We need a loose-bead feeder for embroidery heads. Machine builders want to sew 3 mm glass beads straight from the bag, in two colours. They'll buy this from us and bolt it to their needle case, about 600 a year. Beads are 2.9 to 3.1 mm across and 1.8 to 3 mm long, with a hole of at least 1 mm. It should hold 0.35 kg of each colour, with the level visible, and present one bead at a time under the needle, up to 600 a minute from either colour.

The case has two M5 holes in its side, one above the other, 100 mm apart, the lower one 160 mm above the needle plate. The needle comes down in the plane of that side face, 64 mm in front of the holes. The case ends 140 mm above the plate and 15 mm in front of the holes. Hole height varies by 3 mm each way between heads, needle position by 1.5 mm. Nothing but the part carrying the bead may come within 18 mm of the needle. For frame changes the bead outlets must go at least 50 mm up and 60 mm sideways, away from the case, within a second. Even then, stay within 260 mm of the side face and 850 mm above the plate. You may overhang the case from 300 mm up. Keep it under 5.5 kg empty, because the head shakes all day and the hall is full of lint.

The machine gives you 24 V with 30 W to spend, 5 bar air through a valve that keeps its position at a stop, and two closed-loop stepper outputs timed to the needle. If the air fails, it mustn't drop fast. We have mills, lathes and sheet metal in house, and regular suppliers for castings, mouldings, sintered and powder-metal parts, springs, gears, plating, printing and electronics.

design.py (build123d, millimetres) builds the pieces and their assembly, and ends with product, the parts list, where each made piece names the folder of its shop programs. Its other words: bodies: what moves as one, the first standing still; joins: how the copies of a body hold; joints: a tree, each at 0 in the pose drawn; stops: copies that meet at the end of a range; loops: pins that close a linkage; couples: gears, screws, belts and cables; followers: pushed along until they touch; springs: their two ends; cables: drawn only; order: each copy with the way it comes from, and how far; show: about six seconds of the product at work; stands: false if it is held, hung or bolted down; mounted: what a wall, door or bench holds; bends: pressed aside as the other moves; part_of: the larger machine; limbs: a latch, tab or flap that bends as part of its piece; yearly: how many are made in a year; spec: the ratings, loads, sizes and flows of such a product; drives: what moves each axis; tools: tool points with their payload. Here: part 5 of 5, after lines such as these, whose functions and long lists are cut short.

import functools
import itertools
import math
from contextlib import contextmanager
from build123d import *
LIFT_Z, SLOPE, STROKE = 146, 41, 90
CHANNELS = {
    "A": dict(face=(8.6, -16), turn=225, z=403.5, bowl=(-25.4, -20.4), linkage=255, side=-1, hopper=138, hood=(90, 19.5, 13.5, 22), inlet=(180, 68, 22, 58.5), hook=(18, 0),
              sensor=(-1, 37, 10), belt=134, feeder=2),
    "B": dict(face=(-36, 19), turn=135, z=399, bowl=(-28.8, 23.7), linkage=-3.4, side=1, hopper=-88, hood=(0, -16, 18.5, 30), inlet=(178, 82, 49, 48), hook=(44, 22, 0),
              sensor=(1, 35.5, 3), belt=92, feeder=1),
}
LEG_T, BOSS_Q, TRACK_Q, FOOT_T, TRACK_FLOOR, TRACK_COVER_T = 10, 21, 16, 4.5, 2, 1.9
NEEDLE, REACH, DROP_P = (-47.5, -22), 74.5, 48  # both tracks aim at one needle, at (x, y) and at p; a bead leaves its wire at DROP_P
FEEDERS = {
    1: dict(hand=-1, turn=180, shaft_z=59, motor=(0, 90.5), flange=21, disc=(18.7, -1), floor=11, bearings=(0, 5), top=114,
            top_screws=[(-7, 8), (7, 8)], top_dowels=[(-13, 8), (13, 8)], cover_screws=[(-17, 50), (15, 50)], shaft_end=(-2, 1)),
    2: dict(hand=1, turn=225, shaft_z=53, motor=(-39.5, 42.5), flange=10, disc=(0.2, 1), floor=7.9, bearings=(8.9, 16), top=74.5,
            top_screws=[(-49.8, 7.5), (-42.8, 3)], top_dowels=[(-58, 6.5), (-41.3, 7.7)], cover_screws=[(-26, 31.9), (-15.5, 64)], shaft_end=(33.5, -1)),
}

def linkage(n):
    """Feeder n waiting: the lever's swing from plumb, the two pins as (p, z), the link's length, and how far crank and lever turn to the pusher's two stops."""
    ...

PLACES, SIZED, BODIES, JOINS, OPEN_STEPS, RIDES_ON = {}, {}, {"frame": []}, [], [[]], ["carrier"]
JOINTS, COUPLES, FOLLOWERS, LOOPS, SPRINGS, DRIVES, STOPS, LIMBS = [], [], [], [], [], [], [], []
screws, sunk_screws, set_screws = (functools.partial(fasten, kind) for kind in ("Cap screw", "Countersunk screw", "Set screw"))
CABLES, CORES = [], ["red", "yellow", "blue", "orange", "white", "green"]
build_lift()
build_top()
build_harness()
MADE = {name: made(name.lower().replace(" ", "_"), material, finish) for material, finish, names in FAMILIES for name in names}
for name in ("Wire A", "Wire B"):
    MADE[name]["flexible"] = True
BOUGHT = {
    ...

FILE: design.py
    **{name: {"bought": "cable tie 2.5 x 200, nylon, 80 N", "material": "PA6", "finish": "black plastic", "grams": 0.5, "flexible": True}
       for name in ("Threader motor tie", "Feed motor tie", "Side plate tie", "Lead tie")},
    **{f"Plug {ways}": {"bought": f"latching inline plug, SM series, {ways} ways, 3 A", "material": "PA6", "finish": "black plastic", "grams": 0.4 * ways} for ways in (4, 5, 6)},
    "Mated plug 3": {"bought": "latching inline plug with its receptacle, SM series, 3 ways, 3 A", "material": "PA6", "finish": "black plastic", "grams": 2},
    "Label": {"bought": "self-adhesive domed type label 28 x 14", "material": "polyurethane", "finish": "#55bfd8 plastic", "grams": 0.4},
}

product = {
    "name": "Twin-hopper loose-bead feeder for an embroidery head",
    "yearly": 600,
    "pieces": {**MADE, **BOUGHT},
    "bodies": BODIES,
    "joins": JOINS,
    "joints": JOINTS,
    "stops": STOPS,
    "loops": LOOPS,
    "couples": COUPLES,
    "followers": FOLLOWERS,
    "limbs": LIMBS,
    "bends": [[f"Wire {key}-1", f"Bead tube-{c['feeder']}"] for key, c in CHANNELS.items()],  # a wire's end follows its feeder as that is aimed
    "springs": SPRINGS,
    "drives": DRIVES,
    "tools": [{"on": f"Foot {n}-1", "at": [*NEEDLE, TRACK_FLOOR], "payload_kg": 0.35} for n in FEEDERS],
    # 24 V 1.25 A from the host, by the 5-way plug to the control board and its fuse; the host's stop button cuts it and the feed drivers.
    # 5 V 0.1 A from the board's step-down converter: controller, digit, lamps, keys and both bead sensors.
    # Threader motors A, B (1.2 A a phase): two DRV8870 bridges each on the control board, by a 4-core lead.
    # Bead sensors A, B (Hall, 10 mA): an analogue input each, by a 3-core lead; B's has an inline plug. Each reads its lowest jaw: on the wire,
    # on a bead, or open, which is also the cam shaft's home. Clamps 3 and 5 open only after that jaw has shut on bare wire. If it shuts on a bead,
    # the motor stops with all clamps shut and makes no further turn: as the host uses beads it rocks back, opens only clamps 1, 2 and 4, and feels again.
    # So at most one batch stands above the lowest jaw, and clamps 2, 3 and 4 always shut on bare wire.
    # Feed motors 1, 2 (1.5 A a phase): the host's closed-loop drivers, by the 4-way plugs; their encoders (5 V) by the 6-way plugs.
    # Lift: 5 bar from the host's double-solenoid 5/2 valve, which stays as it is at a stop, by 4 mm tube to the two flow controls;
    # the switch on its cylinder needs 24 V and an input of the host, by its M8 plug, and the host must feed no bead without its signal.
    "cables": CABLES,
    "order": OPEN_STEPS[0],
    "show": [
        {"move": {"lift": STROKE}, "seconds": 0.8},
        {"move": {"threader A": -720, "threader B": 720}, "seconds": 2.4, "steady": True},  # A has an idler: so both bowls run against their hooks
        {"move": {"lift": 0}, "seconds": 0.8},
        *[{"move": {f"feed {n}": to}, "seconds": seconds} for n in (1, 2, 1, 2) for to, seconds in zip((*linkage(n)["crank"], 0), (0.1, 0.25, 0.25))],  # take a bead, carry it out, go home
    ],
    "stands": False,
    "mounted": ["Mount-1"],
    "part_of": "embroidery machine head",
    "spec": {"grams": 4240, "volts": 24, "watts": 30},
}
